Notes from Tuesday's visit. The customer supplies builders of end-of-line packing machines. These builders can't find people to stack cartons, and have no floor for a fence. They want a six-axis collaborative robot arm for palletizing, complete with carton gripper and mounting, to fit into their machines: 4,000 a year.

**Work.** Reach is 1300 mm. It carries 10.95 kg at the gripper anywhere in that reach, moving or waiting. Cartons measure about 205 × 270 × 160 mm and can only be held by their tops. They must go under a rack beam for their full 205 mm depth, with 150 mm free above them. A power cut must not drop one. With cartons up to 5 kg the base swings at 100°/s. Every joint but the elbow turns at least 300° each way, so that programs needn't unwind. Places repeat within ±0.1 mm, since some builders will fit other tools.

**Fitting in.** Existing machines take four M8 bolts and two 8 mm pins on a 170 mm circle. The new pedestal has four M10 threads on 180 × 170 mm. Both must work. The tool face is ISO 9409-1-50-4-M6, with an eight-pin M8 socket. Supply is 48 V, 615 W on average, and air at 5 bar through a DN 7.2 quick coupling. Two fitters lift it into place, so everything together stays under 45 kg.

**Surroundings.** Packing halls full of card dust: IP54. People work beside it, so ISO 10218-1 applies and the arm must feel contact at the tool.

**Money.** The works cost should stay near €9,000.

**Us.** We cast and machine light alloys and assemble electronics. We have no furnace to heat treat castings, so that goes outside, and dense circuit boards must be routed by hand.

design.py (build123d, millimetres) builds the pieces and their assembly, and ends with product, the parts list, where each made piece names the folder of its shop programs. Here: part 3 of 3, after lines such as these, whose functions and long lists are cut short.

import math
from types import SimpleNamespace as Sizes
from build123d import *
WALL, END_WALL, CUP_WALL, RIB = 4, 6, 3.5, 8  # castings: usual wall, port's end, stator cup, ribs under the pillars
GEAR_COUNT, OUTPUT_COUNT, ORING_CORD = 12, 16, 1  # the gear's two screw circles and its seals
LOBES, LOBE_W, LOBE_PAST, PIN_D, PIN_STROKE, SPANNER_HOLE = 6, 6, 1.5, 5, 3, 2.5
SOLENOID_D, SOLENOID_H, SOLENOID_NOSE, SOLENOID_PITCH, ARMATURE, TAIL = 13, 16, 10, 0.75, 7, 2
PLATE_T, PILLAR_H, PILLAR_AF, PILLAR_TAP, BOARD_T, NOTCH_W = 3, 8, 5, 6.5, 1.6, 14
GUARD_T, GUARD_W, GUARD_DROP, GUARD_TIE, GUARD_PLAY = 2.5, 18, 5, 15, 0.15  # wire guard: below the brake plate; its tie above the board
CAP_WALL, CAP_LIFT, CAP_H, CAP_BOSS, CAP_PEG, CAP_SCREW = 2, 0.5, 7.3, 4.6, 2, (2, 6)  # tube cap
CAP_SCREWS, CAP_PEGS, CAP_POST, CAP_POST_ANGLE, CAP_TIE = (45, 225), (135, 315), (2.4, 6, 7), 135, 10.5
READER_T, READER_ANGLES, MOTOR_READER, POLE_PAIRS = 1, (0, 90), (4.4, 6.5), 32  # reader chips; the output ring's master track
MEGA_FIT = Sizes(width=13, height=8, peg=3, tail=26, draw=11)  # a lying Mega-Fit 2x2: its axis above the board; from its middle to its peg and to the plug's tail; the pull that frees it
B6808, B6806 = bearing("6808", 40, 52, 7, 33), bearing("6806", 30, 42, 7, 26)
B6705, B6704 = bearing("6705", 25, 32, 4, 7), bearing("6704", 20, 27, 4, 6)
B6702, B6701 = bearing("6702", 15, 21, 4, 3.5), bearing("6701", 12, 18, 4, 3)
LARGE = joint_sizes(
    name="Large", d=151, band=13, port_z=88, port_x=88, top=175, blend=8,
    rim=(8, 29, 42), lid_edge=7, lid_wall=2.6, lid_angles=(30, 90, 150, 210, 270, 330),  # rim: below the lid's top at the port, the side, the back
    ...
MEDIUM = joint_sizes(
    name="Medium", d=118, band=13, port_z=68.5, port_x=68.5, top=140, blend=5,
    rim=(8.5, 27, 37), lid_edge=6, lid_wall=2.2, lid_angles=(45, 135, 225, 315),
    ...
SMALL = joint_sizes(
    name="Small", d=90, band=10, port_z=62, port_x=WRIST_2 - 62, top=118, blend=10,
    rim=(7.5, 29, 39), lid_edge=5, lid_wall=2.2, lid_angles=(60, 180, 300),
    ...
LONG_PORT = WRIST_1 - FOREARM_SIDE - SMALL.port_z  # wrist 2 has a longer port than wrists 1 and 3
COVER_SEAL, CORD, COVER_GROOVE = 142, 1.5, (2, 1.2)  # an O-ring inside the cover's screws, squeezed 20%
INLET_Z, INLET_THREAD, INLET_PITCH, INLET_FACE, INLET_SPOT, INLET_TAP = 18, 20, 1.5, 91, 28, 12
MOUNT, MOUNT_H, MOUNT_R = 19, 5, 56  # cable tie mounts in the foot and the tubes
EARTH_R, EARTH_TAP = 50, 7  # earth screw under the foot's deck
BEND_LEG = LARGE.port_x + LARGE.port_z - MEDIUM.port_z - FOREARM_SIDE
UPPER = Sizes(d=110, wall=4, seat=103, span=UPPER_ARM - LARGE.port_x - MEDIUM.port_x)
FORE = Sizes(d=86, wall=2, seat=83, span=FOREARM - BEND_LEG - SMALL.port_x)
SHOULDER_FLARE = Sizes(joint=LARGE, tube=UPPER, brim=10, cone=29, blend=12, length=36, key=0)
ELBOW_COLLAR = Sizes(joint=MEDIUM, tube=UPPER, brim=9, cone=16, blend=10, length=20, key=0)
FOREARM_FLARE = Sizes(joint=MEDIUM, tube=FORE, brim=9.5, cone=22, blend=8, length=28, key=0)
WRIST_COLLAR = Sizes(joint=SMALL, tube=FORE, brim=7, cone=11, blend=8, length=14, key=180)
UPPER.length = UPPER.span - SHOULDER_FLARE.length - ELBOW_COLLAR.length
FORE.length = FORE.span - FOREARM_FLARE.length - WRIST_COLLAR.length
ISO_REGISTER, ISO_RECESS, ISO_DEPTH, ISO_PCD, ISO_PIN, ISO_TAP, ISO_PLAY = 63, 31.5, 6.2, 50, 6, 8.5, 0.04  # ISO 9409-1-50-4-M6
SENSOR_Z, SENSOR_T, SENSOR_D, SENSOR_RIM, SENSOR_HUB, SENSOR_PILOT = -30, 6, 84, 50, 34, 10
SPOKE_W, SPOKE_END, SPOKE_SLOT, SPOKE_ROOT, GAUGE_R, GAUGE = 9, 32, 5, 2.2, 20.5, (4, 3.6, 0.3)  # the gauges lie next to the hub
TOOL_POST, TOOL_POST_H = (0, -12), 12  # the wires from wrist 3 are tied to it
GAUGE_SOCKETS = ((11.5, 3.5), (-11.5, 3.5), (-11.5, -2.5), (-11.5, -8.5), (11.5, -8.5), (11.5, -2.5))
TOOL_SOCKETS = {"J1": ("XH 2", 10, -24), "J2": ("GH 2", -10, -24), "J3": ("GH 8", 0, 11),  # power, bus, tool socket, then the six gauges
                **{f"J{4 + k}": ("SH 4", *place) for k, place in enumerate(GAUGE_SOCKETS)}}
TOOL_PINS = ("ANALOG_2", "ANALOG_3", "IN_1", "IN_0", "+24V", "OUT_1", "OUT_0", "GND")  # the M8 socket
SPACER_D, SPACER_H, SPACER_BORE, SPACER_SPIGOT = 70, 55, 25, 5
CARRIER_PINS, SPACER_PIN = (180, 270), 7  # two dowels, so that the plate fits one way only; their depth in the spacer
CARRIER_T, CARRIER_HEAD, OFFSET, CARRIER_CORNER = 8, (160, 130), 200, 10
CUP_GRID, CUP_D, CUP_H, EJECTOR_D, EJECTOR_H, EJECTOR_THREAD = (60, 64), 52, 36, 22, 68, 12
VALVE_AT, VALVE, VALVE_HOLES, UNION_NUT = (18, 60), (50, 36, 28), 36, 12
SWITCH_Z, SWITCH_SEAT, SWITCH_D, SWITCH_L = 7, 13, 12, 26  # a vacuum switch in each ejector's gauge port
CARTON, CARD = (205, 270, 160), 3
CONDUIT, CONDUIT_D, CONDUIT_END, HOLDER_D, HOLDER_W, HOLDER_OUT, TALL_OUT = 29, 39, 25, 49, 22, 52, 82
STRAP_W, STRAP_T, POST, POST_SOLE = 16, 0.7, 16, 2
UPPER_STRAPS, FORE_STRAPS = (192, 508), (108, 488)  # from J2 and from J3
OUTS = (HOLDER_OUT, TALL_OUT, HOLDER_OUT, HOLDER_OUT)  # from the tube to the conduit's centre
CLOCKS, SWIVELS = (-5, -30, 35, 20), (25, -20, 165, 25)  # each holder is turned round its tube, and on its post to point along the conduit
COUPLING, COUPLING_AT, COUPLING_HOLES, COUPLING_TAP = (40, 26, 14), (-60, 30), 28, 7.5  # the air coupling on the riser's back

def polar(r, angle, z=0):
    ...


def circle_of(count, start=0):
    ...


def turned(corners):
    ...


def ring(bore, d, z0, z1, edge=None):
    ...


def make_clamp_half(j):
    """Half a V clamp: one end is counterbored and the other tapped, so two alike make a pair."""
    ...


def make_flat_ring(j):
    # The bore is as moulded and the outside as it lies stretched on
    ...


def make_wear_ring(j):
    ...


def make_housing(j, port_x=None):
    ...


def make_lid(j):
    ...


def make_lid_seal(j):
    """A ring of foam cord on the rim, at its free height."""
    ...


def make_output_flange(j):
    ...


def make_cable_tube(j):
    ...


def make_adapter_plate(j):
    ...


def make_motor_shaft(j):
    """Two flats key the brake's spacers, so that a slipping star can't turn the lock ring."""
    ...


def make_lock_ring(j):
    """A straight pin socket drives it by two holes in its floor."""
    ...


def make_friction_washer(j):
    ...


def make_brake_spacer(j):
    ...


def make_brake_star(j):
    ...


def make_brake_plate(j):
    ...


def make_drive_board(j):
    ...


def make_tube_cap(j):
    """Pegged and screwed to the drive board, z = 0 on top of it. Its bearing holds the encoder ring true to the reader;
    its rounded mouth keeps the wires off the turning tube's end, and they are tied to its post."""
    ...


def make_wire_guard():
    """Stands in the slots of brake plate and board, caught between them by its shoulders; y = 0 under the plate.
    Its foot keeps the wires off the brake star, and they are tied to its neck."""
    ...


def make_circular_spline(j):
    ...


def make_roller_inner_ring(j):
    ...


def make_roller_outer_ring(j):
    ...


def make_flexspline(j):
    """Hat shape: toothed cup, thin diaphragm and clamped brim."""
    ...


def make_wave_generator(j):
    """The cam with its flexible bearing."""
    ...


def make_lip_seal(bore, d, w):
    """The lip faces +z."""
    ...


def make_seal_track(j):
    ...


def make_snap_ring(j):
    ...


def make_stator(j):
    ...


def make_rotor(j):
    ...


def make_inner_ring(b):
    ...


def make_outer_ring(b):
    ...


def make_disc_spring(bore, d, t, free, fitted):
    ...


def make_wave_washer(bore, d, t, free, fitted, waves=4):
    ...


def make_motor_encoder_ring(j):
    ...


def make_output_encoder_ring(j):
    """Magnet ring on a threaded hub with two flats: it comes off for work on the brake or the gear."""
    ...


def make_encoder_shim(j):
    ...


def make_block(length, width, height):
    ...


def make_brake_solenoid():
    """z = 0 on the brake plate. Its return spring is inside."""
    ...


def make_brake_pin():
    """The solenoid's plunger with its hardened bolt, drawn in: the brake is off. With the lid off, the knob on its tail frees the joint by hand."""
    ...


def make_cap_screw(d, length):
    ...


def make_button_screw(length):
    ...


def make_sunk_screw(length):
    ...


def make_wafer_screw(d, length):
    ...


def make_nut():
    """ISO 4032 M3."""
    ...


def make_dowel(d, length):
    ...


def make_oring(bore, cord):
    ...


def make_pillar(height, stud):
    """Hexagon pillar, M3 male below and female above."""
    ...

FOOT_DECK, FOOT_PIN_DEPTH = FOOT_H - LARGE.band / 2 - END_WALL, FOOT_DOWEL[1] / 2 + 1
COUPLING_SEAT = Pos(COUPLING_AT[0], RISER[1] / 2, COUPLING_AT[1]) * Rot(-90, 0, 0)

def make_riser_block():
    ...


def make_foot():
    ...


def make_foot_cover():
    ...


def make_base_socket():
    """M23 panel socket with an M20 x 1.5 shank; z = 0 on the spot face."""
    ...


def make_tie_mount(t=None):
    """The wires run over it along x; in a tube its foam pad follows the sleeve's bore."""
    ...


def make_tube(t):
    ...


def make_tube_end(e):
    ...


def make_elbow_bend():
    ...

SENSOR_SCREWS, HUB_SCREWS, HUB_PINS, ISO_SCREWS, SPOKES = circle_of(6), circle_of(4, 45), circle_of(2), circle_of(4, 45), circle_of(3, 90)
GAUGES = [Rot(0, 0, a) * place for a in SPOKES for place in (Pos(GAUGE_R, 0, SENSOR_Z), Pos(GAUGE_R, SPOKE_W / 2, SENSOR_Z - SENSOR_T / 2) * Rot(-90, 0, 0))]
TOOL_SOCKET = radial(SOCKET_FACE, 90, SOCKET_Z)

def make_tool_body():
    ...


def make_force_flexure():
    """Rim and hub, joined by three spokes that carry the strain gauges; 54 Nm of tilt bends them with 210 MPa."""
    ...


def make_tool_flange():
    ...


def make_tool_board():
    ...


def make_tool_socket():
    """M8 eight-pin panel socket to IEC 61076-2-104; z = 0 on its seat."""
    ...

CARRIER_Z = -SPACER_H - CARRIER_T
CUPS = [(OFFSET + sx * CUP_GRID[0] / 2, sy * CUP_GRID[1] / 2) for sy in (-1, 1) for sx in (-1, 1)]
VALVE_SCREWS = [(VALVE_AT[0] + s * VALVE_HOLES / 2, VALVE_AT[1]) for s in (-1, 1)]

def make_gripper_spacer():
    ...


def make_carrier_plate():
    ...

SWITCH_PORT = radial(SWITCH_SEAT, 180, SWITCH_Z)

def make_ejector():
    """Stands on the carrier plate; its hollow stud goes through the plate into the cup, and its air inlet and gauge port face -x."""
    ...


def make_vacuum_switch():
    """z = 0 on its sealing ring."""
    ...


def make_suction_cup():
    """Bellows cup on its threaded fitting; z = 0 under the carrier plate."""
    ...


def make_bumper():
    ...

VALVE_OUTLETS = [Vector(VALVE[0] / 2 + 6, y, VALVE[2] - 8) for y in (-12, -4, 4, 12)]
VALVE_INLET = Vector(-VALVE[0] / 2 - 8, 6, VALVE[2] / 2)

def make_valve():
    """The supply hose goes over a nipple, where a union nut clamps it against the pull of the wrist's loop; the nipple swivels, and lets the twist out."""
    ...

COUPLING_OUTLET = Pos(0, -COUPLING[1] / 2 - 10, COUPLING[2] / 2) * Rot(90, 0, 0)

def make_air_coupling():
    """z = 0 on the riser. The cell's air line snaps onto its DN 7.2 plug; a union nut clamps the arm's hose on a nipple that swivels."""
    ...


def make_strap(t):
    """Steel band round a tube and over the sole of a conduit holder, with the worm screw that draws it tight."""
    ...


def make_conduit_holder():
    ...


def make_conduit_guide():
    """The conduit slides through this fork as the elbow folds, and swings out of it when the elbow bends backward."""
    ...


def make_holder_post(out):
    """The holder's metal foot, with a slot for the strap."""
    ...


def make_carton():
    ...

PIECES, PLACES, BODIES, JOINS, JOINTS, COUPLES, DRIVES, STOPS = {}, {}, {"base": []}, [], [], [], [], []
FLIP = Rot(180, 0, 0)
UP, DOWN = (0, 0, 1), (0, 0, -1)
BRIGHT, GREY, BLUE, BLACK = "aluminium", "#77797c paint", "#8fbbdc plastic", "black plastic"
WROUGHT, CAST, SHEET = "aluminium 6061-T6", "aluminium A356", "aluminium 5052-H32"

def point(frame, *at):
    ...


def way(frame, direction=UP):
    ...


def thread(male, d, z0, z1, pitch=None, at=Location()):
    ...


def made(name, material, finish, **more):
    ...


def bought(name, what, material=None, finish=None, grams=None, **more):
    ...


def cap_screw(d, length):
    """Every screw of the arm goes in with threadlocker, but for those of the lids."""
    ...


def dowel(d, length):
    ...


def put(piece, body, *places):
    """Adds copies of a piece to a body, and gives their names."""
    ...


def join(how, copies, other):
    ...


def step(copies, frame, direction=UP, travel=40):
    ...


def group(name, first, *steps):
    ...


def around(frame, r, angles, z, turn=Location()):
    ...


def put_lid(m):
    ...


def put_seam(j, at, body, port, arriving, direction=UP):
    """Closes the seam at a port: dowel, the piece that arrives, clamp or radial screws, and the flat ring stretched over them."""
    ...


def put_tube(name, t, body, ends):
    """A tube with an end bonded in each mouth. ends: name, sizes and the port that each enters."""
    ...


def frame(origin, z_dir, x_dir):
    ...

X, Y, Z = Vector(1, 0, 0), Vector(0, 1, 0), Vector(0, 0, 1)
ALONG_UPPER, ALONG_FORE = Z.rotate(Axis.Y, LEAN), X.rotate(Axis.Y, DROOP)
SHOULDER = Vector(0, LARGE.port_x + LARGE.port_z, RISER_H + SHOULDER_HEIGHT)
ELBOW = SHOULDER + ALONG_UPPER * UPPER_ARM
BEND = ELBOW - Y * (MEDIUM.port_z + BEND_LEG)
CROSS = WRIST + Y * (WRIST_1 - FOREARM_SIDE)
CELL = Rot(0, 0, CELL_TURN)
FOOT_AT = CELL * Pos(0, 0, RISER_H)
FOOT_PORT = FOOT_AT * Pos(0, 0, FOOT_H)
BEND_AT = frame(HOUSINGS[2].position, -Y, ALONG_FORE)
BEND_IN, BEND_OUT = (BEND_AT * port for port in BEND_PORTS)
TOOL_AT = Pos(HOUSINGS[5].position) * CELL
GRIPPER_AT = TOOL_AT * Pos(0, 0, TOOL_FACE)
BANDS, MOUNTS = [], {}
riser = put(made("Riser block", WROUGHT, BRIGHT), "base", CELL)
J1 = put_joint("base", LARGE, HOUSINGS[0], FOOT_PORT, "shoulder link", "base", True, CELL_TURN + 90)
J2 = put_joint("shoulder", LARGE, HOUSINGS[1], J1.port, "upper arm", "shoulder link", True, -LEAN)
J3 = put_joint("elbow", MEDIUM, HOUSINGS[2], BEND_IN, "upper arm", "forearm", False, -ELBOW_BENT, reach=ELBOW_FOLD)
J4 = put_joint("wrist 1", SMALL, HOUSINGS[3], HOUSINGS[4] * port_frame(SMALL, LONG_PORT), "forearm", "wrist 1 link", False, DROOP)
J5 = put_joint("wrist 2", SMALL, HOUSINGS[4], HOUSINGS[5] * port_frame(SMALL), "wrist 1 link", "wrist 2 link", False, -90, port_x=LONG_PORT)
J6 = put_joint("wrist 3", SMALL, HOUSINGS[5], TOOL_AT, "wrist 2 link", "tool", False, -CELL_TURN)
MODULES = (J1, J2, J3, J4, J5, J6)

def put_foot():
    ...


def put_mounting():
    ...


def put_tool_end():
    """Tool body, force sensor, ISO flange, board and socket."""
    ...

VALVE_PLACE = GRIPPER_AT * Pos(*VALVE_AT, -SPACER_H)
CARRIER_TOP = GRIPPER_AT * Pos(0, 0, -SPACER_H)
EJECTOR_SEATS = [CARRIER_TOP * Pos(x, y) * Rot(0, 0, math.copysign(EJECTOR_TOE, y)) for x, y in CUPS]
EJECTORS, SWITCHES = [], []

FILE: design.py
def put_gripper():
    """At the switches' -0.6 bar each cup holds 108 N. With 10.95 kg on them the controller allows 2.5 m/s2 at the cups, in swings and stops too:
    that leaves a factor of 2.7 against sliding at a friction of 0.5, and of 2.4 against peeling. The base's full speed at full reach is for cartons up to 6 kg."""
    at = GRIPPER_AT
    plate = put(made("Carrier plate", WROUGHT, BRIGHT), "tool", at * Pos(0, 0, CARRIER_Z))
    spacer = put(made("Gripper spacer", WROUGHT, BRIGHT), "tool", at)
    pin = put(dowel(ISO_PIN, 12), "tool", at * Pos(0, ISO_PCD / 2, -SPACER_PIN))
    plate_pins = put(dowel(ISO_PIN, 12), "tool", *around(at, ISO_PCD / 2, CARRIER_PINS, SPACER_PIN - SPACER_H, FLIP))
    EJECTORS.extend(put(bought("Ported ejector", "in-line vacuum ejector, -0.85 bar from 5 bar, 4 mm push-in inlet, M5 gauge port", "plastic", BLACK, 36,
                               threads=[thread(True, EJECTOR_THREAD, 0, -CARRIER_T - 8, 1), thread(False, 5, 0, -6, at=SWITCH_PORT)]), "tool", *EJECTOR_SEATS))
    ports = [seat * SWITCH_PORT for seat in EJECTOR_SEATS]
    SWITCHES.extend(put(bought("Vacuum switch", "diaphragm vacuum switch 24 V, its contact closes at -0.6 bar, M5, JST PA socket", "plastic", BLACK, 8,
                               threads=[thread(True, 5, 0, -4)]), "tool", *ports))
    cups = put(bought("Suction cup", f"bellows suction cup {CUP_D} with M12 x 1 fitting", "rubber NBR", "black rubber", 30,
                      threads=[thread(False, EJECTOR_THREAD, 0, -10, 1)]), "tool", *[at * Pos(x, y, CARRIER_Z) for x, y in CUPS])
    edges = [at * Pos(OFFSET, 0, CARRIER_Z + CARRIER_T / 2) * Rot(0, 0, a) * Pos(CARRIER_HEAD[1] / 2, 0) * Rot(90, 0, 0) for a in (-90, 90)]
    bumpers = put(made("Bumper", "foam", "#e8a516 plastic"), "tool", *edges)
    # The valve's spring holds it open: without power the ejectors keep their air and the cups their carton. Only the powered coil lets go.
    valve = put(bought("Valve", "3/2 solenoid valve, normally open, 24 V 1 W, on a four-way manifold with a swivelling union nut inlet and an M8 sensor socket", "aluminium", BLACK, 110), "tool", VALVE_PLACE)
    valve_screws = put(cap_screw(4, 35), "tool", *[at * Pos(x, y, VALVE[2] - SPACER_H) for x, y in VALVE_SCREWS])
    join("press", pin + plate_pins, spacer)
    join("glue", bumpers, plate)
    return [group("spacer", spacer, step(pin, at), step(plate_pins, at, DOWN)), step(["@spacer"], at, DOWN),
            *[group(f"ejector {k + 1}", [EJECTORS[k]], step([SWITCHES[k]], port, UP, 20)) for k, port in enumerate(ports)],
            group("gripper", plate, *[step([f"@ejector {k + 1}"], at) for k in range(len(CUPS))], step(cups, at, DOWN),
                  *[step([b], edge, (1, 0, 0)) for b, edge in zip(bumpers, edges)], step(valve, at), step(valve_screws, at)),
            step(["@gripper"], at, DOWN), step(put(cap_screw(6, 70), "tool", *around(at, ISO_PCD / 2, ISO_SCREWS, CARRIER_Z, FLIP)), at, DOWN, 80)]


STATIONS = [(SHOULDER, ALONG_UPPER, s) for s in UPPER_STRAPS] + [(BEND, ALONG_FORE, s) for s in FORE_STRAPS]
STRAPS = [frame(start + along * s, along, along.rotate(Axis.Y, -90)) * Rot(0, 0, clock) for (start, along, s), clock in zip(STATIONS, CLOCKS)]
RINGS = [at * Pos(t.d / 2 + out, 0) * Rot(swivel, 0, 0) for at, t, out, swivel in zip(STRAPS, (UPPER, UPPER, FORE, FORE), OUTS, SWIVELS)]


def put_dress_pack():
    seat = CELL * COUPLING_SEAT
    coupling = put(bought("Air coupling", "air inlet block with a DN 7.2 quick coupling plug and a swivelling union nut outlet for hose 6 x 4", "aluminium", BLACK, 45), "base", seat)
    screws = put(cap_screw(4, 20), "base", *around(seat, COUPLING_HOLES / 2, circle_of(2), COUPLING[2]))
    grams = {"Conduit holder": 20, "Conduit guide": 14, "Holder post": 9, "Tall holder post": 13}
    steps, rings = [step(coupling, seat), step(screws, seat)], zip(("Conduit holder", "Conduit guide", "Conduit guide", "Conduit holder"), OUTS, RINGS)
    for name, t, body, tube, places in (("Upper strap", UPPER, "upper arm", "Upper tube-1", STRAPS[:2]), ("Forearm strap", FORE, "forearm", "Forearm tube-1", STRAPS[2:])):
        for at, (head, out, ring_at) in zip(places, rings):
            unit, place = f"strap-on swivel holder for corrugated conduit {CONDUIT}, with a clamp or a fork", at * Pos(t.d / 2 + out, 0)
            holder = put(bought(head, unit, "PA6", BLACK, grams[head]), body, ring_at)
            foot = "Tall holder post" if out == TALL_OUT else "Holder post"
            post = put(bought(foot, unit, "aluminium", BRIGHT, grams[foot]), body, place)
            strap = put(bought(name, f"band clip {t.d} x {STRAP_W}", "stainless steel 304", "stainless steel", flexible=True), body, at)
            join("clamp", [tube, *post], strap)
            steps += [step(holder + post, at, (1, 0, 0)), {"put": strap, "in_place": "threaded"}]
    return steps


ORDER = [
    {"put": riser}, *put_foot(), *put_mounting(),
    J1.built, *put_seam(LARGE, FOOT_PORT, "base", ["Foot-1"], J1.module),
    J2.built, *put_seam(LARGE, J1.port, J1.case, J1.housing, J2.module),
    put_tube("Upper tube", UPPER, "upper arm", [("Shoulder flare", SHOULDER_FLARE, J2.port), ("Elbow collar", ELBOW_COLLAR, J3.port)]),
    *put_seam(LARGE, J2.port, J2.case, J2.housing, ["@upper tube"]),
    J3.built, *put_seam(MEDIUM, J3.port, J3.case, J3.housing, J3.module, DOWN),
    *put_seam(MEDIUM, BEND_IN, "forearm", bend := put(made("Elbow bend", CAST, GREY), "forearm", BEND_AT), bend, DOWN),
    put_tube("Forearm tube", FORE, "forearm", [("Forearm flare", FOREARM_FLARE, BEND_OUT), ("Wrist collar", WRIST_COLLAR, J4.port)]),
    *put_seam(MEDIUM, BEND_OUT, "forearm", bend, ["@forearm tube"]),
    *[s for m in (J4, J5, J6) for s in (m.built, *put_seam(SMALL, m.port, m.case, m.housing, m.module, DOWN))],
    put_tool_end(), *put_seam(SMALL, TOOL_AT, "tool", ["Tool body-1"], ["@tool end"], DOWN),
    *[s for m in MODULES for s in put_lid(m)], *BANDS, *put_gripper(), *put_dress_pack(),
    step(put(bought("Carton", "corrugated carton", "card", "#b58456 paint", 220, prop=True), "tool",
             GRIPPER_AT * Pos(OFFSET, 0, CARRIER_Z - CUP_H - CARTON[2] / 2)), CELL, DOWN)]


# ================================================================ wiring
# Supply: 48 V from the control box at the base socket, 7.3 A usual and 12.8 A at most on average, passed on from board to board with one twisted RS-485 pair.
# Shoulder and elbow at rated torque and full speed draw 28.6 A together. The control box limits the arm to 30 A by slowing its path, and has a 25 A fuse.
# Trunk, from the base to the elbow: two AWG14 for each pole, 33 A without end, on latched Mega-Fit plugs of 40 A, and 2 oz planes in the boards.
# From the elbow to wrist 3: two AWG18 for each pole on latched Micro-Fit plugs, 14 A without end, behind a 10 A time-lag fuse on the elbow's board.
# The three wrists at full torque and speed draw 14.5 A, for 4 s at most, which that fuse passes. A 2 A fuse on the wrist's board guards the tool's thin pair at J7.
# Each drive board makes 12 V 1 A (gate drivers, brake) and 5 V 0.25 A (readers) by step-down converters, and from that 3.3 V 0.1 A (processors).
# The tool board makes 24 V 1 A (tool socket, valve, vacuum switches) and 3.3 V.
# Motors: three half bridges at J5 of their own board. Brakes: J6, between two switches; without power the pin drops into the star.
# Encoders: two readers under each board. Valve: output 0 of the tool socket. Vacuum switches: in series on input 0; the arm lifts only while all four are closed.
# Force sensor: six bridges at J4 to J9 of the tool board, sampled together 4000 times a second.
# The stop buttons are the control box's: the drives ramp to rest, and then it cuts the 48 V. Its braking absorber stays across the arm and takes what the motors return.
# On each board a second processor, and a comparator that trips under 43 V (more than a coasting motor returns), each cut the 12 V of gate drivers and brake.
# That processor must drive its line high against a pull-down: while it is blank, or reset by its watchdog, the 12 V is off.
BUS_WIRE, ARCH, BUS_AMPS, CONTACT_AMPS = "AWG26 silicone", 19, 12.8, 7
TRUNK_AMPS, TRUNK_RATING, WRIST_FUSE = 30, 33, 10


def power_lane(gauge, amps, r, side=-2, plus="+48V", pairs=2, outlet="J2"):
    """The 48 V wires between two boards. r: their bundle's radius; side: how far it lies beside the middle of its way."""
    wires = [(net, f"AWG{gauge} PTFE flex {colour}", amps / pairs) for net, colour in (("GND", "black"), (plus, "red")) for _ in range(pairs)]
    return Sizes(kind="power", refs=("J1", outlet), side=side, r=r, arch=ARCH + 1, wires=wires, cover=None)


TRUNK, TOOL_POWER = power_lane(14, TRUNK_AMPS, 3, side=-2.8), power_lane(22, 0.6, 1.3, plus="+48V_FUSED>+48V", pairs=1, outlet="J7")
FOREARM_POWER, WRIST_POWER = (power_lane(18, BUS_AMPS, 2.2, plus=net) for net in ("+48V_FUSED>+48V", "+48V"))
BUS = Sizes(kind="bus", refs=("J3", "J4"), side=2.8, r=1, arch=ARCH - 5, cover="twisted",
            wires=[("BUS_A", "AWG26 PTFE flex white", 0.05), ("BUS_B", "AWG26 PTFE flex green", 0.05)])


def harness(name, after, start, via, end, wires=(), cover=None, **more):
    """From end a to end b, in a run from each hold to the next. Loose wires are tied together along the arm's tubes."""
    lengths, stops, runs = iter(FREE_LENGTHS[name]), ["a"], []
    for stop in (*via, "b"):
        stops.append(stop)
        if isinstance(stop, str):
            wrap = cover or ("ties" if stops[0] in MOUNTS and stop in MOUNTS else None)
            runs.append({"via": [stops[0], next(lengths), *stops[1:]], **({"cover": wrap} if wrap else {})})
            stops = [stop]
    wires = [[net, f"a.{k + 1}", f"b.{k + 1}", kind, amps] for k, (net, kind, amps) in enumerate(wires)]
    return {"name": name, "after": after, "ends": {"a": start, "b": end}, "runs": runs, "wires": wires, **more}


def plug(board, ref, **more):
    return {"board": board[0], "ref": ref, **more}


def fitted(m):
    """The step at which a module goes onto the piece before it."""
    return f"@{m.housing[0]} with dowel"


def terminal(copy, by, at, place, out, row=(0, 1, 0), **more):
    return {"on": copy, "by": by, "at": point(at, *place), "out": way(at, Vector(out).normalized()), "row": way(at, row), **more}


def over_board(m, ref, toward, height):
    """The top of the arch from a socket toward a place."""
    return point(m.at, *((Vector(*m.size.sockets[ref][1:]) + Vector(toward)) / 2 + Z * (m.size.board_z + BOARD_T + height)))


def from_socket(m, ref, toward, lane):
    """The way from a socket to the top of its arch toward a place; a lying plug's wires first run on level."""
    kind, x, y = m.size.sockets[ref]
    if kind != "Mega-Fit":
        return [over_board(m, ref, toward, lane.arch + 2)]
    bend, goal = Vector(x, y - math.copysign(MEGA_FIT.tail + MEGA_FIT.draw, y), m.size.board_top), Vector(*toward, m.size.board_top)
    return [point(m.at, *(bend + (goal - bend) * share + Z * height)) for share, height in ((0.15, MEGA_FIT.height + 5), (0.7, lane.arch + 1))]


def tie(name, copy, at, place, along=UP):
    TIES[name] = {"tie": copy, "at": point(at, *place), "along": way(at, along)}
    return name

def by_port(m, lane):
    """From a socket to the tie on the wire guard, down through the notch and out of the port."""
    j, ref = m.size, lane.refs[0]
    x, y = j.guard_r + GUARD_T + max(lane.r, WRIST_POWER.r), lane.side
    return ref, [*from_socket(m, ref, (x, y), lane), tie(f"{m.name} guard", m.guards[0], m.at, (x, y, j.board_top + GUARD_TIE)),
                 point(m.at, x + 0.5, y, j.plate_z - GUARD_DROP), point(m.at, x + 10, y, j.port_z + 4)]


def by_tube(m, lane):
    """From a socket to the tie on the tube cap's post, and down through the cable tube."""
    j, ref, post = m.size, lane.refs[1], m.at * Rot(0, 0, CAP_POST_ANGLE)
    side = 0.7 * lane.side * (-1 if j is LARGE or m is J5 else 1)  # so that the two bundles don't cross in the tube
    x = math.sqrt((j.cap_bore / 2 - lane.r) ** 2 - side ** 2)
    return ref, [*from_socket(m, ref, (0, 0), lane), tie(f"{m.name} cap", m.cap[0], post, (x, side, j.board_top + CAP_TIE)),
                 *[point(post, 0, 1.3 * side, z) for z in (j.port_z, j.gear_z - j.hub_w)]]


def from_inlet(lane):
    inlet = terminal("Base socket-1", "lead", INLET, (0, 1.5 * lane.side + 1.5, -2), (-1, 0, 0), pitch=2.5, after="Base socket-1")
    return inlet, []


def to_tool(lane):
    ref, top = ("J1", "J2")[lane.side > 0], SENSOR_Z + PILLAR_H + BOARD_T + TOOL_POST_H
    place = Vector(-math.copysign(PILLAR_AF / 2 + lane.r, lane.side), TOOL_POST[1], top - 2)
    return plug(["Tool board-1"], ref), [point(TOOL_AT, *((place + Vector(*TOOL_SOCKETS[ref][1:], top + 2)) / 2)), tie("tool post", f"Tie post {TOOL_POST_H}-1", TOOL_AT, place, Y)]


def board_end(m, route, after):
    """A module, the way out of it, and the step at which it is plugged and tied."""
    def end(lane):
        ref, via = route(m, lane)
        TIES[next(stop for stop in via if isinstance(stop, str))]["after"] = after
        rating = {"amps": CONTACT_AMPS} if m.size.sockets[ref][0] == "Micro-Fit" else {}
        return plug(m.board, ref, after=after, keyed="label", fitted_in_place=route is by_tube, **rating), via
    return end


def bus_link(name, power, laid, first, between, last):
    """The 48 V wires and the twisted bus pair between two boards, tied on both sides of the joint that they cross."""
    links = []
    for lane in (power, BUS):
        (start, out), (end, back) = first(lane), last(lane)
        middle = [tie(stop, stop, MOUNTS[stop], (0, lane.side, MOUNT_H + lane.r), X) if isinstance(stop, str) else stop for stop in between]
        via = [*out, *middle, *back[::-1]]
        links.append(harness(f"{name} {lane.kind}", laid, start, via, end, lane.wires, lane.cover, holds={stop: TIES[stop] for stop in via if isinstance(stop, str)}))
    return links


def joint_leads(m):
    """The leads that motor and brake solenoid come with."""
    j, at, after = m.size, m.at * Rot(0, 0, m.size.lead_angle), f"@{m.name} board"
    window, (x, y) = j.stator_d / 2 + 2, j.sockets["J5"][1:]
    coil = terminal(m.stator[0], "lead", at, (window - 4.5, 0, j.core_top + j.end_turns - 1.5), (1, 0, 1))
    rise = [point(at, window + 1, 0, j.ceiling + WALL), *[point(at, window + 3, 0, z) for z in (j.star_z, j.board_top + 7)], over_board(m, "J5", polar(window, j.lead_angle), ARCH + 4)]
    if j.clamped:
        rise[-1:] = [point(m.at, *((polar(window, j.lead_angle) * 2 + Vector(x, y + 24)) / 3 + Z * (j.board_z + 15))), point(m.at, x, y + 24, j.board_z + 5)]
    pin = polar(j.pin_r, j.brake_angle)
    pin += (Vector(*j.sockets["J6"][1:]) - pin).normalized() * (SOLENOID_D / 2 - 1.5)
    solenoid = terminal(m.solenoid[0], "lead", m.at, (pin.X, pin.Y, j.plate_z + PLATE_T + SOLENOID_H), UP)
    return [harness(f"{m.name} motor", after, coil, rise, plug(m.board, "J5", fitted_in_place=True), [(p, f"AWG{j.wire} silicone {c}", j.amps) for p, c in zip("UVW", ("yellow", "blue", "white"))]),
            harness(f"{m.name} brake", after, solenoid, [over_board(m, "J6", pin, ARCH - 3)], plug(m.board, "J6"),
                    [("+12V_SAFE", f"{BUS_WIRE} red", 0.2), ("BRAKE", f"{BUS_WIRE} black", 0.2)])]


def tool_leads():
    """Strain gauges and tool socket to the tool board, and the cable from the socket to the valve."""
    board, laid, deck, leads = ["Tool board-1"], "@tool board", SENSOR_Z + PILLAR_H, []
    for k, (gauge, socket, gap) in enumerate(zip(GAUGES, GAUGE_SOCKETS, (82, 98, 175, 262, 352, 8))):
        socket = Vector(socket)
        lane = socket.normalized() * 3.2
        via = [point(TOOL_AT, *polar(r, gap, SENSOR_Z + 2)) for r in (16, 9)] + [point(TOOL_AT, lane.X, lane.Y, deck + 1), point(TOOL_AT, *((socket + lane) / 2 + Z * (deck + 12)))]
        leads.append(harness(f"gauge {k + 1}", laid, terminal(f"Strain gauge-{k + 1}", "lead", TOOL_AT * gauge, (0, 0, GAUGE[2]), (0, -1, 0.7) if k % 2 else (-1, 0, 0.7),
                                                              X if k % 2 else Y), via,
                             plug(board, f"J{4 + k}", keyed="numbered label"),
                             [(net, f"AWG30 PTFE {colour}", 0.01) for net, colour in zip(("EXCITE", f"GAUGE{k}_P", f"GAUGE{k}_N", "GND"), ("red", "green", "white", "black"))]))
    colours = ("white", "brown", "green", "yellow", "grey", "pink", "blue", "red")
    return leads + [
        harness("tool socket", laid, terminal("Tool socket-1", "lead", TOOL_AT * TOOL_SOCKET, (0, 0, -6), DOWN), [point(TOOL_AT, 0, 17, deck + 13)], plug(board, "J3", fitted_in_place=True),
                [(net, f"AWG26 PTFE {colour}", 0.6) for net, colour in zip(TOOL_PINS, colours)]),
        harness("valve cable", "Screw M6x70-1", terminal("Tool socket-1", "M8 8", TOOL_AT * TOOL_SOCKET, (0, 0, 11), UP), [point(TOOL_AT, 9, 120, -56)],
                terminal("Valve-1", "lead", VALVE_PLACE, (0, VALVE[1] / 2, VALVE[2] / 2), (0, 1, 0), (1, 0, 0)),
                cables=[{"kind": "4x0.25 PUR cable", "d": 4.4, "from": "a", "to": "b",
                         "cores": [[TOOL_PINS[pin - 1], str(pin), str(k + 1), colours[pin - 1], 0.07] for k, pin in enumerate((5, 7, 8, 4))]}])]


def switch_leads():
    """The four vacuum switches in series, from the valve's sensor socket; the lead is tied round the carrier plate's rail."""
    ends = {f"s{k + 1}": terminal(switch, "JST PA 2", seat * SWITCH_PORT, (0, 0, SWITCH_L), UP, keyed="length") for k, (switch, seat) in enumerate(zip(SWITCHES, EJECTOR_SEATS))}
    ends["valve"] = terminal("Valve-1", "M8 3", VALVE_PLACE, (VALVE[0] / 2, -10, SWITCH_Z), X)
    holds = {"rail": {"tie": "Carrier plate-1", "at": point(CARRIER_TOP, 98, 24, 2), "along": way(CARRIER_TOP, polar(1, -45))},
             "fork": {"at": point(CARRIER_TOP, CUPS[0][0], 0, SWITCH_Z), "along": way(CARRIER_TOP, X)}}
    runs = [["valve", 44, "rail"], ["rail", 56, "s1"], ["rail", 42, "s3"], ["rail", 92, point(CARRIER_TOP, 112, 6, 14), point(CARRIER_TOP, 135, 0, 18), "fork"], ["fork", 27, "s2"], ["fork", 27, "s4"]]
    chain = (("+24V", "valve.1", "s1.1", "brown"), ("HELD_1", "s1.2", "s2.1", "white"), ("HELD_2", "s2.2", "s4.1", "grey"), ("HELD_3", "s4.2", "s3.1", "yellow"), ("IN_0", "s3.2", "valve.4", "black"))
    return {"name": "switch lead", "after": "Screw M6x70-1", "ends": ends, "holds": holds, "runs": [{"via": run, "cover": "sleeve"} for run in runs],
            "wires": [[net, start, end, f"AWG26 flex {colour}", 0.01] for net, start, end, colour in chain]}


def hose(size, d, start="a", end="b"):
    return {"kind": f"PU hose {size} black", "d": d, "from": start, "to": end}


def air_supply():
    """The supply hose rises from the riser in a loop that follows base and shoulder, runs up the arm in its conduit, and hangs in a loop behind the wrist.
    The conduit is clamped at its two ends only, so that its whole length shares the elbow's bend."""
    holds = {name: {"by": f"Conduit holder-{k + 1}", "at": point(at), "along": way(at)} for k, (name, at) in enumerate((("lower", RINGS[0]), ("upper", RINGS[3])))}
    holds["mouth"] = {"at": point(RINGS[3], 0, 0, CONDUIT_END), "along": way(RINGS[3])}
    # The base's loop is long enough for the whole travel of base and shoulder, and hangs behind the riser, not onto the pedestal
    round_base = [[-115, 140, 225], [-150, 280, 335], [-210, 455, 330], [-260, 530, 180], [-245, 420, 45], [-185, 255, 85], [-130, 170, 240]]
    along_arm = [point(Pos(ELBOW), -115, 70, -260), *[point(RINGS[1], 0, 0, z) for z in (-15, 15)], *[point(Pos(ELBOW), *p) for p in ((-105, -60, -20), (-60, -115, 65), (25, -140, 90))],
                 *[point(RINGS[2], 0, 0, z) for z in (15, -15)], point(Pos(BEND), 305, -10, 20)]
    loop = [point(Pos(CROSS), *p) for p in ((15, -115, 98), (38, -55, 97), (42, 60, 88), (42, 200, 35), (15, 245, -70), (0, 170, -140), (5, 70, -156), (45, 42, -158))]
    lengths = FREE_LENGTHS["air supply"]
    return {"name": "air supply", "after": "Forearm strap-2", "holds": holds, "cables": [hose("6x4", 6)],
            "ends": {"a": terminal("Air coupling-1", "fitting", CELL * COUPLING_SEAT * COUPLING_OUTLET, (0, 0, 0), UP),
                     "b": terminal("Valve-1", "fitting", VALVE_PLACE, VALVE_INLET, (-1, 0, 0))},
            "runs": [["a", lengths[0], *round_base, "lower"], {"via": ["lower", lengths[1], *along_arm, "upper", CONDUIT_END, "mouth"], "cover": f"conduit {CONDUIT}"},
                     ["mouth", lengths[2], *loop, "b"]]}


def ejector_hoses():
    """From the valve to the four ejectors, tied into one bundle."""
    holds = {name: {"at": point(CARRIER_TOP, *at), "along": way(CARRIER_TOP, Vector(along).normalized())}
             for name, at, along in (("gather", (84, 50, 32), (5, -3, 3)), ("spread", (112, 22, 52), (5, -4, 2)))}
    ends, runs, hoses = {}, [{"via": ["gather", 46, "spread"], "cover": "ties"}], []
    for k, (outlet, ejector, seat, (first, last)) in enumerate(zip(VALVE_OUTLETS, EJECTORS, EJECTOR_SEATS, FREE_LENGTHS["ejector hoses"]), 1):
        ends[f"a{k}"] = terminal("Valve-1", "fitting", VALVE_PLACE, outlet, X)
        ends[f"b{k}"] = terminal(ejector, "fitting", seat, (-16, 0, EJECTOR_H - 7), -X)
        runs += [[f"a{k}", first, "gather"], ["spread", last, f"b{k}"]]
        hoses.append(hose("4x2.5", 4, f"a{k}", f"b{k}"))
    return {"name": "ejector hoses", "after": "Screw M6x70-1", "ends": ends, "holds": holds, "runs": runs, "cables": hoses}


FREE_LENGTHS = {"earth": [95], "tool socket": [32], "valve cable": [130], "air supply": [1500, 1180, 900], "ejector hoses": [(40, 67), (40, 120), (42, 50), (46, 115)],
                "base power": [28, 275, 50], "base bus": [28, 275, 50], "shoulder power": [42, 253, 50], "shoulder bus": [26, 247, 50],
                "upper arm power": [42, 148, 380, 122, 49], "upper arm bus": [26, 150, 380, 128, 26], "forearm power": [48, 285, 388, 102, 38], "forearm bus": [38, 285, 388, 105, 24],
                "wrist 1 power": [42, 190, 38], "wrist 1 bus": [34, 187, 24], "wrist 2 power": [42, 179, 38], "wrist 2 bus": [34, 172, 24],
                "tool power": [45, 125, 18], "tool bus": [34, 125, 19],
                **{f"{m.name} motor": [90 if m.size.clamped else 70] for m in MODULES}, **{f"{m.name} brake": [30] for m in MODULES},
                **{f"gauge {k + 1}": [length] for k, length in enumerate((50, 50, 55, 60, 50, 55))}}
INLET, TIES = FOOT_AT * Pos(INLET_FACE - 9, 0, INLET_Z), {}
HARNESSES = [
    harness("earth", "Screw M4x6-1", terminal("Base socket-1", "lead", INLET, (0, 0, 5), (-1, 0, 0)), [point(INLET, -22, 0, 5), point(FOOT_AT, 48, 4, 45)],
            terminal("Screw M4x6-1", "ring M4", FOOT_AT, polar(EARTH_R, 60, FOOT_DECK), polar(1, -50), DOWN), [("PE", "AWG16 silicone green-yellow", 0)]),
    *[lead for m in MODULES for lead in joint_leads(m)], *tool_leads(),
    *bus_link("base", TRUNK, "@cover", from_inlet, ["Foot tie mount-1", point(FOOT_AT, 14, 0, 28), point(FOOT_AT, 0, 0, 70)], board_end(J1, by_tube, "@base module")),
    *bus_link("shoulder", TRUNK, "@base module", board_end(J1, by_port, "@base module"), [], board_end(J2, by_tube, "@shoulder module")),
    *bus_link("upper arm", TRUNK, "Upper tube tie mount-2", board_end(J2, by_port, "@upper tube"), ["Upper tube tie mount-1", "Upper tube tie mount-2"], board_end(J3, by_port, fitted(J3))),
    *bus_link("forearm", FOREARM_POWER, "Forearm tube tie mount-2", board_end(J3, by_tube, "@forearm tube"),
              [point(BEND_AT, 18, 0, BEND_LEG - 18), "Forearm tube tie mount-1", "Forearm tube tie mount-2"], board_end(J4, by_port, fitted(J4))),
    *bus_link("wrist 1", WRIST_POWER, fitted(J5), board_end(J4, by_tube, fitted(J5)), [], board_end(J5, by_port, fitted(J5))),
    *bus_link("wrist 2", WRIST_POWER, fitted(J6), board_end(J5, by_tube, fitted(J6)), [], board_end(J6, by_port, fitted(J6))),
    *bus_link("tool", TOOL_POWER, "@tool board", board_end(J6, by_tube, "@Tool body-1 with dowel"), [], to_tool),
    switch_leads(), air_supply(), ejector_hoses()]


def copies(name, piece):
    return [place * piece for place in PLACES[name]]


if __name__ == "__main__":
    assembly = Compound(children=[
        *copies("Riser block", make_riser_block()),  # Riser block
        *copies("Foot", make_foot()),  # Foot
        *copies("Large housing", make_housing(LARGE)),  # Large housing
        *copies("Large stator", make_stator(LARGE)),  # Large stator
        *copies("Large motor shaft", make_motor_shaft(LARGE)),  # Large motor shaft
        *copies("Large rotor", make_rotor(LARGE)),  # Large rotor
        *copies("Large bearing spring", make_disc_spring(LARGE.bearing.bore + 3, LARGE.bearing.d - 0.6, t=0.3, free=1.3, fitted=1)),  # Large bearing spring
        *copies("Large adapter plate", make_adapter_plate(LARGE)),  # Large adapter plate
        *copies("Large shaft seal", make_lip_seal(LARGE.bearing.bore, LARGE.bearing.d, LARGE.seal_w)),  # Large shaft seal
        *copies("Large flexspline", make_flexspline(LARGE)),  # Large flexspline
        *copies("Large wave generator", make_wave_generator(LARGE)),  # Large wave generator
        *copies("Large circular spline", make_circular_spline(LARGE)),  # Large circular spline
        *copies("Large roller outer ring", make_roller_outer_ring(LARGE)),  # Large roller outer ring
        *copies("Large output seal", make_lip_seal(LARGE.spline_d, LARGE.spline_d + 7, 4)),  # Large output seal
        *copies("Large roller inner ring", make_roller_inner_ring(LARGE)),  # Large roller inner ring
        *copies("Large output flange", make_output_flange(LARGE)),  # Large output flange
        *copies("Large cable tube", make_cable_tube(LARGE)),  # Large cable tube
        *copies("Large wear ring", make_wear_ring(LARGE)),  # Large wear ring
        *copies("Large brake spacer", make_brake_spacer(LARGE)),  # Large brake spacer
        *copies("Large friction washer", make_friction_washer(LARGE)),  # Large friction washer
        *copies("Large brake star", make_brake_star(LARGE)),  # Large brake star
        *copies("Large brake spring", make_disc_spring(LARGE.brake_seat + 0.4, LARGE.lock_d - 2, **vars(LARGE.spring))),  # Large brake spring
        *copies("Large lock ring", make_lock_ring(LARGE)),  # Large lock ring
        *copies("Large motor encoder ring", make_motor_encoder_ring(LARGE)),  # Large motor encoder ring
        *copies("Large output encoder ring", make_output_encoder_ring(LARGE)),  # Large output encoder ring
        *copies("Large brake plate", make_brake_plate(LARGE)),  # Large brake plate
        *copies("Large drive board", make_drive_board(LARGE)),  # Large drive board
        *copies("Large output encoder reader", make_block(LARGE.reader.size, LARGE.reader.size, READER_T)),  # Large output encoder reader
        *copies("Large tube cap", make_tube_cap(LARGE)),  # Large tube cap
        *copies("Large tube seal", make_lip_seal(*LARGE.tube_seal)),  # Large tube seal
        *copies("Large seal track", make_seal_track(LARGE)),  # Large seal track
        *copies("Large snap ring", make_snap_ring(LARGE)),  # Large snap ring
        *copies("Large encoder shim", make_encoder_shim(LARGE)),  # Large encoder shim
        *copies("Large clamp half", make_clamp_half(LARGE)),  # Large clamp half
        *copies("Large flat ring", make_flat_ring(LARGE)),  # Large flat ring
        *copies("Large lid seal", make_lid_seal(LARGE)),  # Large lid seal
        *copies("Large lid", make_lid(LARGE)),  # Large lid
        *copies("Medium housing", make_housing(MEDIUM)),  # Medium housing
        *copies("Medium stator", make_stator(MEDIUM)),  # Medium stator
        *copies("Medium motor shaft", make_motor_shaft(MEDIUM)),  # Medium motor shaft
        *copies("Medium rotor", make_rotor(MEDIUM)),  # Medium rotor
        *copies("Medium bearing spring", make_disc_spring(MEDIUM.bearing.bore + 3, MEDIUM.bearing.d - 0.6, t=0.3, free=1.3, fitted=1)),  # Medium bearing spring
        *copies("Medium adapter plate", make_adapter_plate(MEDIUM)),  # Medium adapter plate
        *copies("Medium shaft seal", make_lip_seal(MEDIUM.bearing.bore, MEDIUM.bearing.d, MEDIUM.seal_w)),  # Medium shaft seal
        *copies("Medium flexspline", make_flexspline(MEDIUM)),  # Medium flexspline
        *copies("Medium wave generator", make_wave_generator(MEDIUM)),  # Medium wave generator
        *copies("Medium circular spline", make_circular_spline(MEDIUM)),  # Medium circular spline
        *copies("Medium roller outer ring", make_roller_outer_ring(MEDIUM)),  # Medium roller outer ring
        *copies("Medium output seal", make_lip_seal(MEDIUM.spline_d, MEDIUM.spline_d + 7, 4)),  # Medium output seal
        *copies("Medium roller inner ring", make_roller_inner_ring(MEDIUM)),  # Medium roller inner ring
        *copies("Medium output flange", make_output_flange(MEDIUM)),  # Medium output flange
        *copies("Medium cable tube", make_cable_tube(MEDIUM)),  # Medium cable tube
        *copies("Medium wear ring", make_wear_ring(MEDIUM)),  # Medium wear ring
        *copies("Medium brake spacer", make_brake_spacer(MEDIUM)),  # Medium brake spacer
        *copies("Medium friction washer", make_friction_washer(MEDIUM)),  # Medium friction washer
        *copies("Medium brake star", make_brake_star(MEDIUM)),  # Medium brake star
        *copies("Medium brake spring", make_disc_spring(MEDIUM.brake_seat + 0.4, MEDIUM.lock_d - 2, **vars(MEDIUM.spring))),  # Medium brake spring
        *copies("Medium lock ring", make_lock_ring(MEDIUM)),  # Medium lock ring
        *copies("Medium motor encoder ring", make_motor_encoder_ring(MEDIUM)),  # Medium motor encoder ring
        *copies("Medium output encoder ring", make_output_encoder_ring(MEDIUM)),  # Medium output encoder ring
        *copies("Medium brake plate", make_brake_plate(MEDIUM)),  # Medium brake plate
        *copies("Medium drive board", make_drive_board(MEDIUM)),  # Medium drive board
        *copies("Medium output encoder reader", make_block(MEDIUM.reader.size, MEDIUM.reader.size, READER_T)),  # Medium output encoder reader
        *copies("Medium tube cap", make_tube_cap(MEDIUM)),  # Medium tube cap
        *copies("Medium tube seal", make_lip_seal(*MEDIUM.tube_seal)),  # Medium tube seal
        *copies("Medium seal track", make_seal_track(MEDIUM)),  # Medium seal track
        *copies("Medium snap ring", make_snap_ring(MEDIUM)),  # Medium snap ring
        *copies("Medium encoder shim", make_encoder_shim(MEDIUM)),  # Medium encoder shim
        *copies("Medium clamp half", make_clamp_half(MEDIUM)),  # Medium clamp half
        *copies("Medium flat ring", make_flat_ring(MEDIUM)),  # Medium flat ring
        *copies("Medium lid seal", make_lid_seal(MEDIUM)),  # Medium lid seal
        *copies("Medium lid", make_lid(MEDIUM)),  # Medium lid
        *copies("Small housing", make_housing(SMALL)),  # Small housing
        *copies("Small stator", make_stator(SMALL)),  # Small stator
        *copies("Small motor shaft", make_motor_shaft(SMALL)),  # Small motor shaft
        *copies("Small rotor", make_rotor(SMALL)),  # Small rotor
        *copies("Small bearing spring", make_wave_washer(SMALL.bearing.bore + 3.2, SMALL.bearing.d - 0.4, t=0.25, free=1.6, fitted=1)),  # Small bearing spring
        *copies("Small adapter plate", make_adapter_plate(SMALL)),  # Small adapter plate
        *copies("Small shaft seal", make_lip_seal(SMALL.bearing.bore, SMALL.bearing.d, SMALL.seal_w)),  # Small shaft seal
        *copies("Small flexspline", make_flexspline(SMALL)),  # Small flexspline
        *copies("Small wave generator", make_wave_generator(SMALL)),  # Small wave generator
        *copies("Small circular spline", make_circular_spline(SMALL)),  # Small circular spline
        *copies("Small roller outer ring", make_roller_outer_ring(SMALL)),  # Small roller outer ring
        *copies("Small output seal", make_lip_seal(SMALL.spline_d, SMALL.spline_d + 7, 4)),  # Small output seal
        *copies("Small roller inner ring", make_roller_inner_ring(SMALL)),  # Small roller inner ring
        *copies("Small output flange", make_output_flange(SMALL)),  # Small output flange
        *copies("Small cable tube", make_cable_tube(SMALL)),  # Small cable tube
        *copies("Small wear ring", make_wear_ring(SMALL)),  # Small wear ring
        *copies("Small brake spacer", make_brake_spacer(SMALL)),  # Small brake spacer
        *copies("Small friction washer", make_friction_washer(SMALL)),  # Small friction washer
        *copies("Small brake star", make_brake_star(SMALL)),  # Small brake star
        *copies("Small brake spring", make_disc_spring(SMALL.brake_seat + 0.4, SMALL.lock_d - 2, **vars(SMALL.spring))),  # Small brake spring
        *copies("Small lock ring", make_lock_ring(SMALL)),  # Small lock ring
        *copies("Small motor encoder ring", make_motor_encoder_ring(SMALL)),  # Small motor encoder ring
        *copies("Small output encoder ring", make_output_encoder_ring(SMALL)),  # Small output encoder ring
        *copies("Small brake plate", make_brake_plate(SMALL)),  # Small brake plate
        *copies("Small drive board", make_drive_board(SMALL)),  # Small drive board
        *copies("Small output encoder reader", make_block(SMALL.reader.size, SMALL.reader.size, READER_T)),  # Small output encoder reader
        *copies("Small tube cap", make_tube_cap(SMALL)),  # Small tube cap
        *copies("Small tube seal", make_lip_seal(*SMALL.tube_seal)),  # Small tube seal
        *copies("Small seal track", make_seal_track(SMALL)),  # Small seal track
        *copies("Small snap ring", make_snap_ring(SMALL)),  # Small snap ring
        *copies("Small encoder shim", make_encoder_shim(SMALL)),  # Small encoder shim
        *copies("Long housing", make_housing(SMALL, LONG_PORT)),  # Long housing
        *copies("Small flat ring", make_flat_ring(SMALL)),  # Small flat ring
        *copies("Small lid seal", make_lid_seal(SMALL)),  # Small lid seal
        *copies("Small lid", make_lid(SMALL)),  # Small lid
        *copies("Brake solenoid", make_brake_solenoid()),  # Brake solenoid
        *copies("Brake pin", make_brake_pin()),  # Brake pin
        *copies("Motor encoder reader", make_block(*MOTOR_READER, READER_T)),  # Motor encoder reader
        *copies("Wire guard", make_wire_guard()),  # Wire guard
        *copies("Cap screw", make_wafer_screw(*CAP_SCREW)),  # Cap screw
        *copies("Base socket", make_base_socket()),  # Base socket
        *copies("Foot cover", make_foot_cover()),  # Foot cover
        *copies("Cover seal", make_oring(COVER_SEAL, CORD)),  # Cover seal
        *copies("Foot tie mount", make_tie_mount()),  # Foot tie mount
        *copies("Upper tube", make_tube(UPPER)),  # Upper tube
        *copies("Shoulder flare", make_tube_end(SHOULDER_FLARE)),  # Shoulder flare
        *copies("Elbow collar", make_tube_end(ELBOW_COLLAR)),  # Elbow collar
        *copies("Upper tube tie mount", make_tie_mount(UPPER)),  # Upper tube tie mount
        *copies("Elbow bend", make_elbow_bend()),  # Elbow bend
        *copies("Forearm tube", make_tube(FORE)),  # Forearm tube
        *copies("Forearm flare", make_tube_end(FOREARM_FLARE)),  # Forearm flare
        *copies("Wrist collar", make_tube_end(WRIST_COLLAR)),  # Wrist collar
        *copies("Forearm tube tie mount", make_tie_mount(FORE)),  # Forearm tube tie mount
        *copies("Tool body", make_tool_body()),  # Tool body
        *copies("Force flexure", make_force_flexure()),  # Force flexure
        *copies("Strain gauge", make_block(*GAUGE)),  # Strain gauge
        *copies("Tool flange", make_tool_flange()),  # Tool flange
        *copies("Flange seal", make_oring(80.4, 2)),  # Flange seal
        *copies("Tool socket", make_tool_socket()),  # Tool socket
        *copies("Tool pillar 8", make_pillar(8, 6)),  # Tool pillar 8
        *copies("Tie post 12", make_pillar(TOOL_POST_H, 5)),  # Tie post 12
        *copies("Nut M3", make_nut()),  # Nut M3
        *copies("Tool board", make_tool_board()),  # Tool board
        *copies("Lid screw", make_button_screw(8)),  # Lid screw
        *copies("Carrier plate", make_carrier_plate()),  # Carrier plate
        *copies("Gripper spacer", make_gripper_spacer()),  # Gripper spacer
        *copies("Ported ejector", make_ejector()),  # Ported ejector
        *copies("Vacuum switch", make_vacuum_switch()),  # Vacuum switch
        *copies("Suction cup", make_suction_cup()),  # Suction cup
        *copies("Bumper", make_bumper()),  # Bumper
        *copies("Valve", make_valve()),  # Valve
        *copies("Air coupling", make_air_coupling()),  # Air coupling
        *copies("Conduit holder", make_conduit_holder()),  # Conduit holder
        *copies("Conduit guide", make_conduit_guide()),  # Conduit guide
        *copies("Holder post", make_holder_post(HOLDER_OUT)),  # Holder post
        *copies("Tall holder post", make_holder_post(TALL_OUT)),  # Tall holder post
        *copies("Upper strap", make_strap(UPPER)),  # Upper strap
        *copies("Forearm strap", make_strap(FORE)),  # Forearm strap
        *copies("Carton", make_carton()),  # Carton
        *copies("Bearing 6701 inner ring", make_inner_ring(B6701)),  # Bearing 6701 inner ring
        *copies("Bearing 6701 outer ring", make_outer_ring(B6701)),  # Bearing 6701 outer ring
        *copies("Bearing 6702 inner ring", make_inner_ring(B6702)),  # Bearing 6702 inner ring
        *copies("Bearing 6702 outer ring", make_outer_ring(B6702)),  # Bearing 6702 outer ring
        *copies("Bearing 6704 inner ring", make_inner_ring(B6704)),  # Bearing 6704 inner ring
        *copies("Bearing 6704 outer ring", make_outer_ring(B6704)),  # Bearing 6704 outer ring
        *copies("Bearing 6705 inner ring", make_inner_ring(B6705)),  # Bearing 6705 inner ring
        *copies("Bearing 6705 outer ring", make_outer_ring(B6705)),  # Bearing 6705 outer ring
        *copies("Bearing 6806 inner ring", make_inner_ring(B6806)),  # Bearing 6806 inner ring
        *copies("Bearing 6806 outer ring", make_outer_ring(B6806)),  # Bearing 6806 outer ring
        *copies("Bearing 6808 inner ring", make_inner_ring(B6808)),  # Bearing 6808 inner ring
        *copies("Bearing 6808 outer ring", make_outer_ring(B6808)),  # Bearing 6808 outer ring
        *copies("Button screw M3x6", make_button_screw(6)),  # Button screw M3x6
        *copies("Button screw M3x8", make_button_screw(8)),  # Button screw M3x8
        *copies("Dowel 3x6", make_dowel(3, 6)),  # Dowel 3x6
        *copies("Dowel 3x8", make_dowel(3, 8)),  # Dowel 3x8
        *copies("Dowel 4x10", make_dowel(4, 10)),  # Dowel 4x10
        *copies("Dowel 5x10", make_dowel(5, 10)),  # Dowel 5x10
        *copies("Dowel 6x12", make_dowel(6, 12)),  # Dowel 6x12
        *copies("Dowel 8x16", make_dowel(8, 16)),  # Dowel 8x16
        *copies("Gear seal 121", make_oring(121, ORING_CORD)),  # Gear seal 121
        *copies("Gear seal 46", make_oring(46, ORING_CORD)),  # Gear seal 46
        *copies("Gear seal 66", make_oring(66, ORING_CORD)),  # Gear seal 66
        *copies("Gear seal 86", make_oring(86, ORING_CORD)),  # Gear seal 86
        *copies("Gear seal 92", make_oring(92, ORING_CORD)),  # Gear seal 92
        *copies("Pillar 20", make_pillar(20, 6)),  # Pillar 20
        *copies("Pillar 22", make_pillar(22, 6)),  # Pillar 22
        *copies("Pillar 28", make_pillar(28, 6)),  # Pillar 28
        *copies("Pillar 8", make_pillar(8, 8)),  # Pillar 8
        *copies("Screw M3x16", make_cap_screw(3, 16)),  # Screw M3x16
        *copies("Screw M3x30", make_cap_screw(3, 30)),  # Screw M3x30
        *copies("Screw M4x12", make_cap_screw(4, 12)),  # Screw M4x12
        *copies("Screw M4x20", make_cap_screw(4, 20)),  # Screw M4x20
        *copies("Screw M4x35", make_cap_screw(4, 35)),  # Screw M4x35
        *copies("Screw M4x40", make_cap_screw(4, 40)),  # Screw M4x40
        *copies("Screw M4x6", make_cap_screw(4, 6)),  # Screw M4x6
        *copies("Screw M5x12", make_cap_screw(5, 12)),  # Screw M5x12
        *copies("Screw M5x16", make_cap_screw(5, 16)),  # Screw M5x16
        *copies("Screw M5x30", make_cap_screw(5, 30)),  # Screw M5x30
        *copies("Screw M5x45", make_cap_screw(5, 45)),  # Screw M5x45
        *copies("Screw M6x70", make_cap_screw(6, 70)),  # Screw M6x70
        *copies("Screw M8x35", make_cap_screw(8, 35)),  # Screw M8x35
        *copies("Sunk screw M3x10", make_sunk_screw(10)),  # Sunk screw M3x10
        *copies("Washer M8", turned(ring(8.4, 16, 0, 1.6))),  # Washer M8
    ])

    product = {
        "name": "Six-axis collaborative palletizing arm, 1300 reach",
        "yearly": 4000,
        "pieces": PIECES, "bodies": BODIES, "joins": JOINS, "joints": JOINTS, "couples": COUPLES, "stops": STOPS, "drives": DRIVES,
        "order": ORDER, "harnesses": HARNESSES,
        "tools": [{"on": "Carrier plate-1", "at": point(GRIPPER_AT, OFFSET, 0, CARRIER_Z - CUP_H), "payload_kg": 10.95}],
        "stands": False, "mounted": riser,
        "show": [{"move": {"shoulder": -6, "elbow": -10, "wrist 1": -16}, "seconds": 1.1},
                 {"move": {"base": 100, "shoulder": -6, "elbow": -10, "wrist 1": -16, "wrist 3": -90}, "seconds": 1.4},
                 {"move": {"base": 100, "shoulder": 24, "elbow": 2, "wrist 1": 26, "wrist 3": -90}, "seconds": 1},
                 {"move": {"base": 60, "shoulder": 0, "elbow": -20, "wrist 1": -20, "wrist 2": 30, "wrist 3": 0}, "seconds": 1.1},
                 {"move": {"base": -30, "shoulder": 8, "elbow": -14, "wrist 1": -6, "wrist 2": -15, "wrist 3": 60}, "seconds": 1.3},
                 {"move": {m.name: 0 for m in MODULES}, "seconds": 0.9},
                 {"move": {f"{m.name} brake": PIN_STROKE for m in MODULES}, "seconds": 0.2}],
        # The arm weighs 33.5 kg with its cable to the control box; riser 3.4, gripper 1.55, dress pack 0.7 and carton 0.2 are estimates.
        # The flows' 0.8 bar is below the room's pressure: each ejector sucks its cup empty
        "spec": {"grams": 39350, "volts": 48, "watts": 615, "ip": 54, "mates": [["Tool flange-1", "PCD 50"], ["Foot-1", "PCD 170"]],
                 "flows": [{"of": "air", "bar": 0.8, "bore": 3.5, "in": point(seat, 0, 0, -CARRIER_T - CUP_H / 2), "out": point(seat, 0, 8, 16)} for seat in EJECTOR_SEATS]},
    }
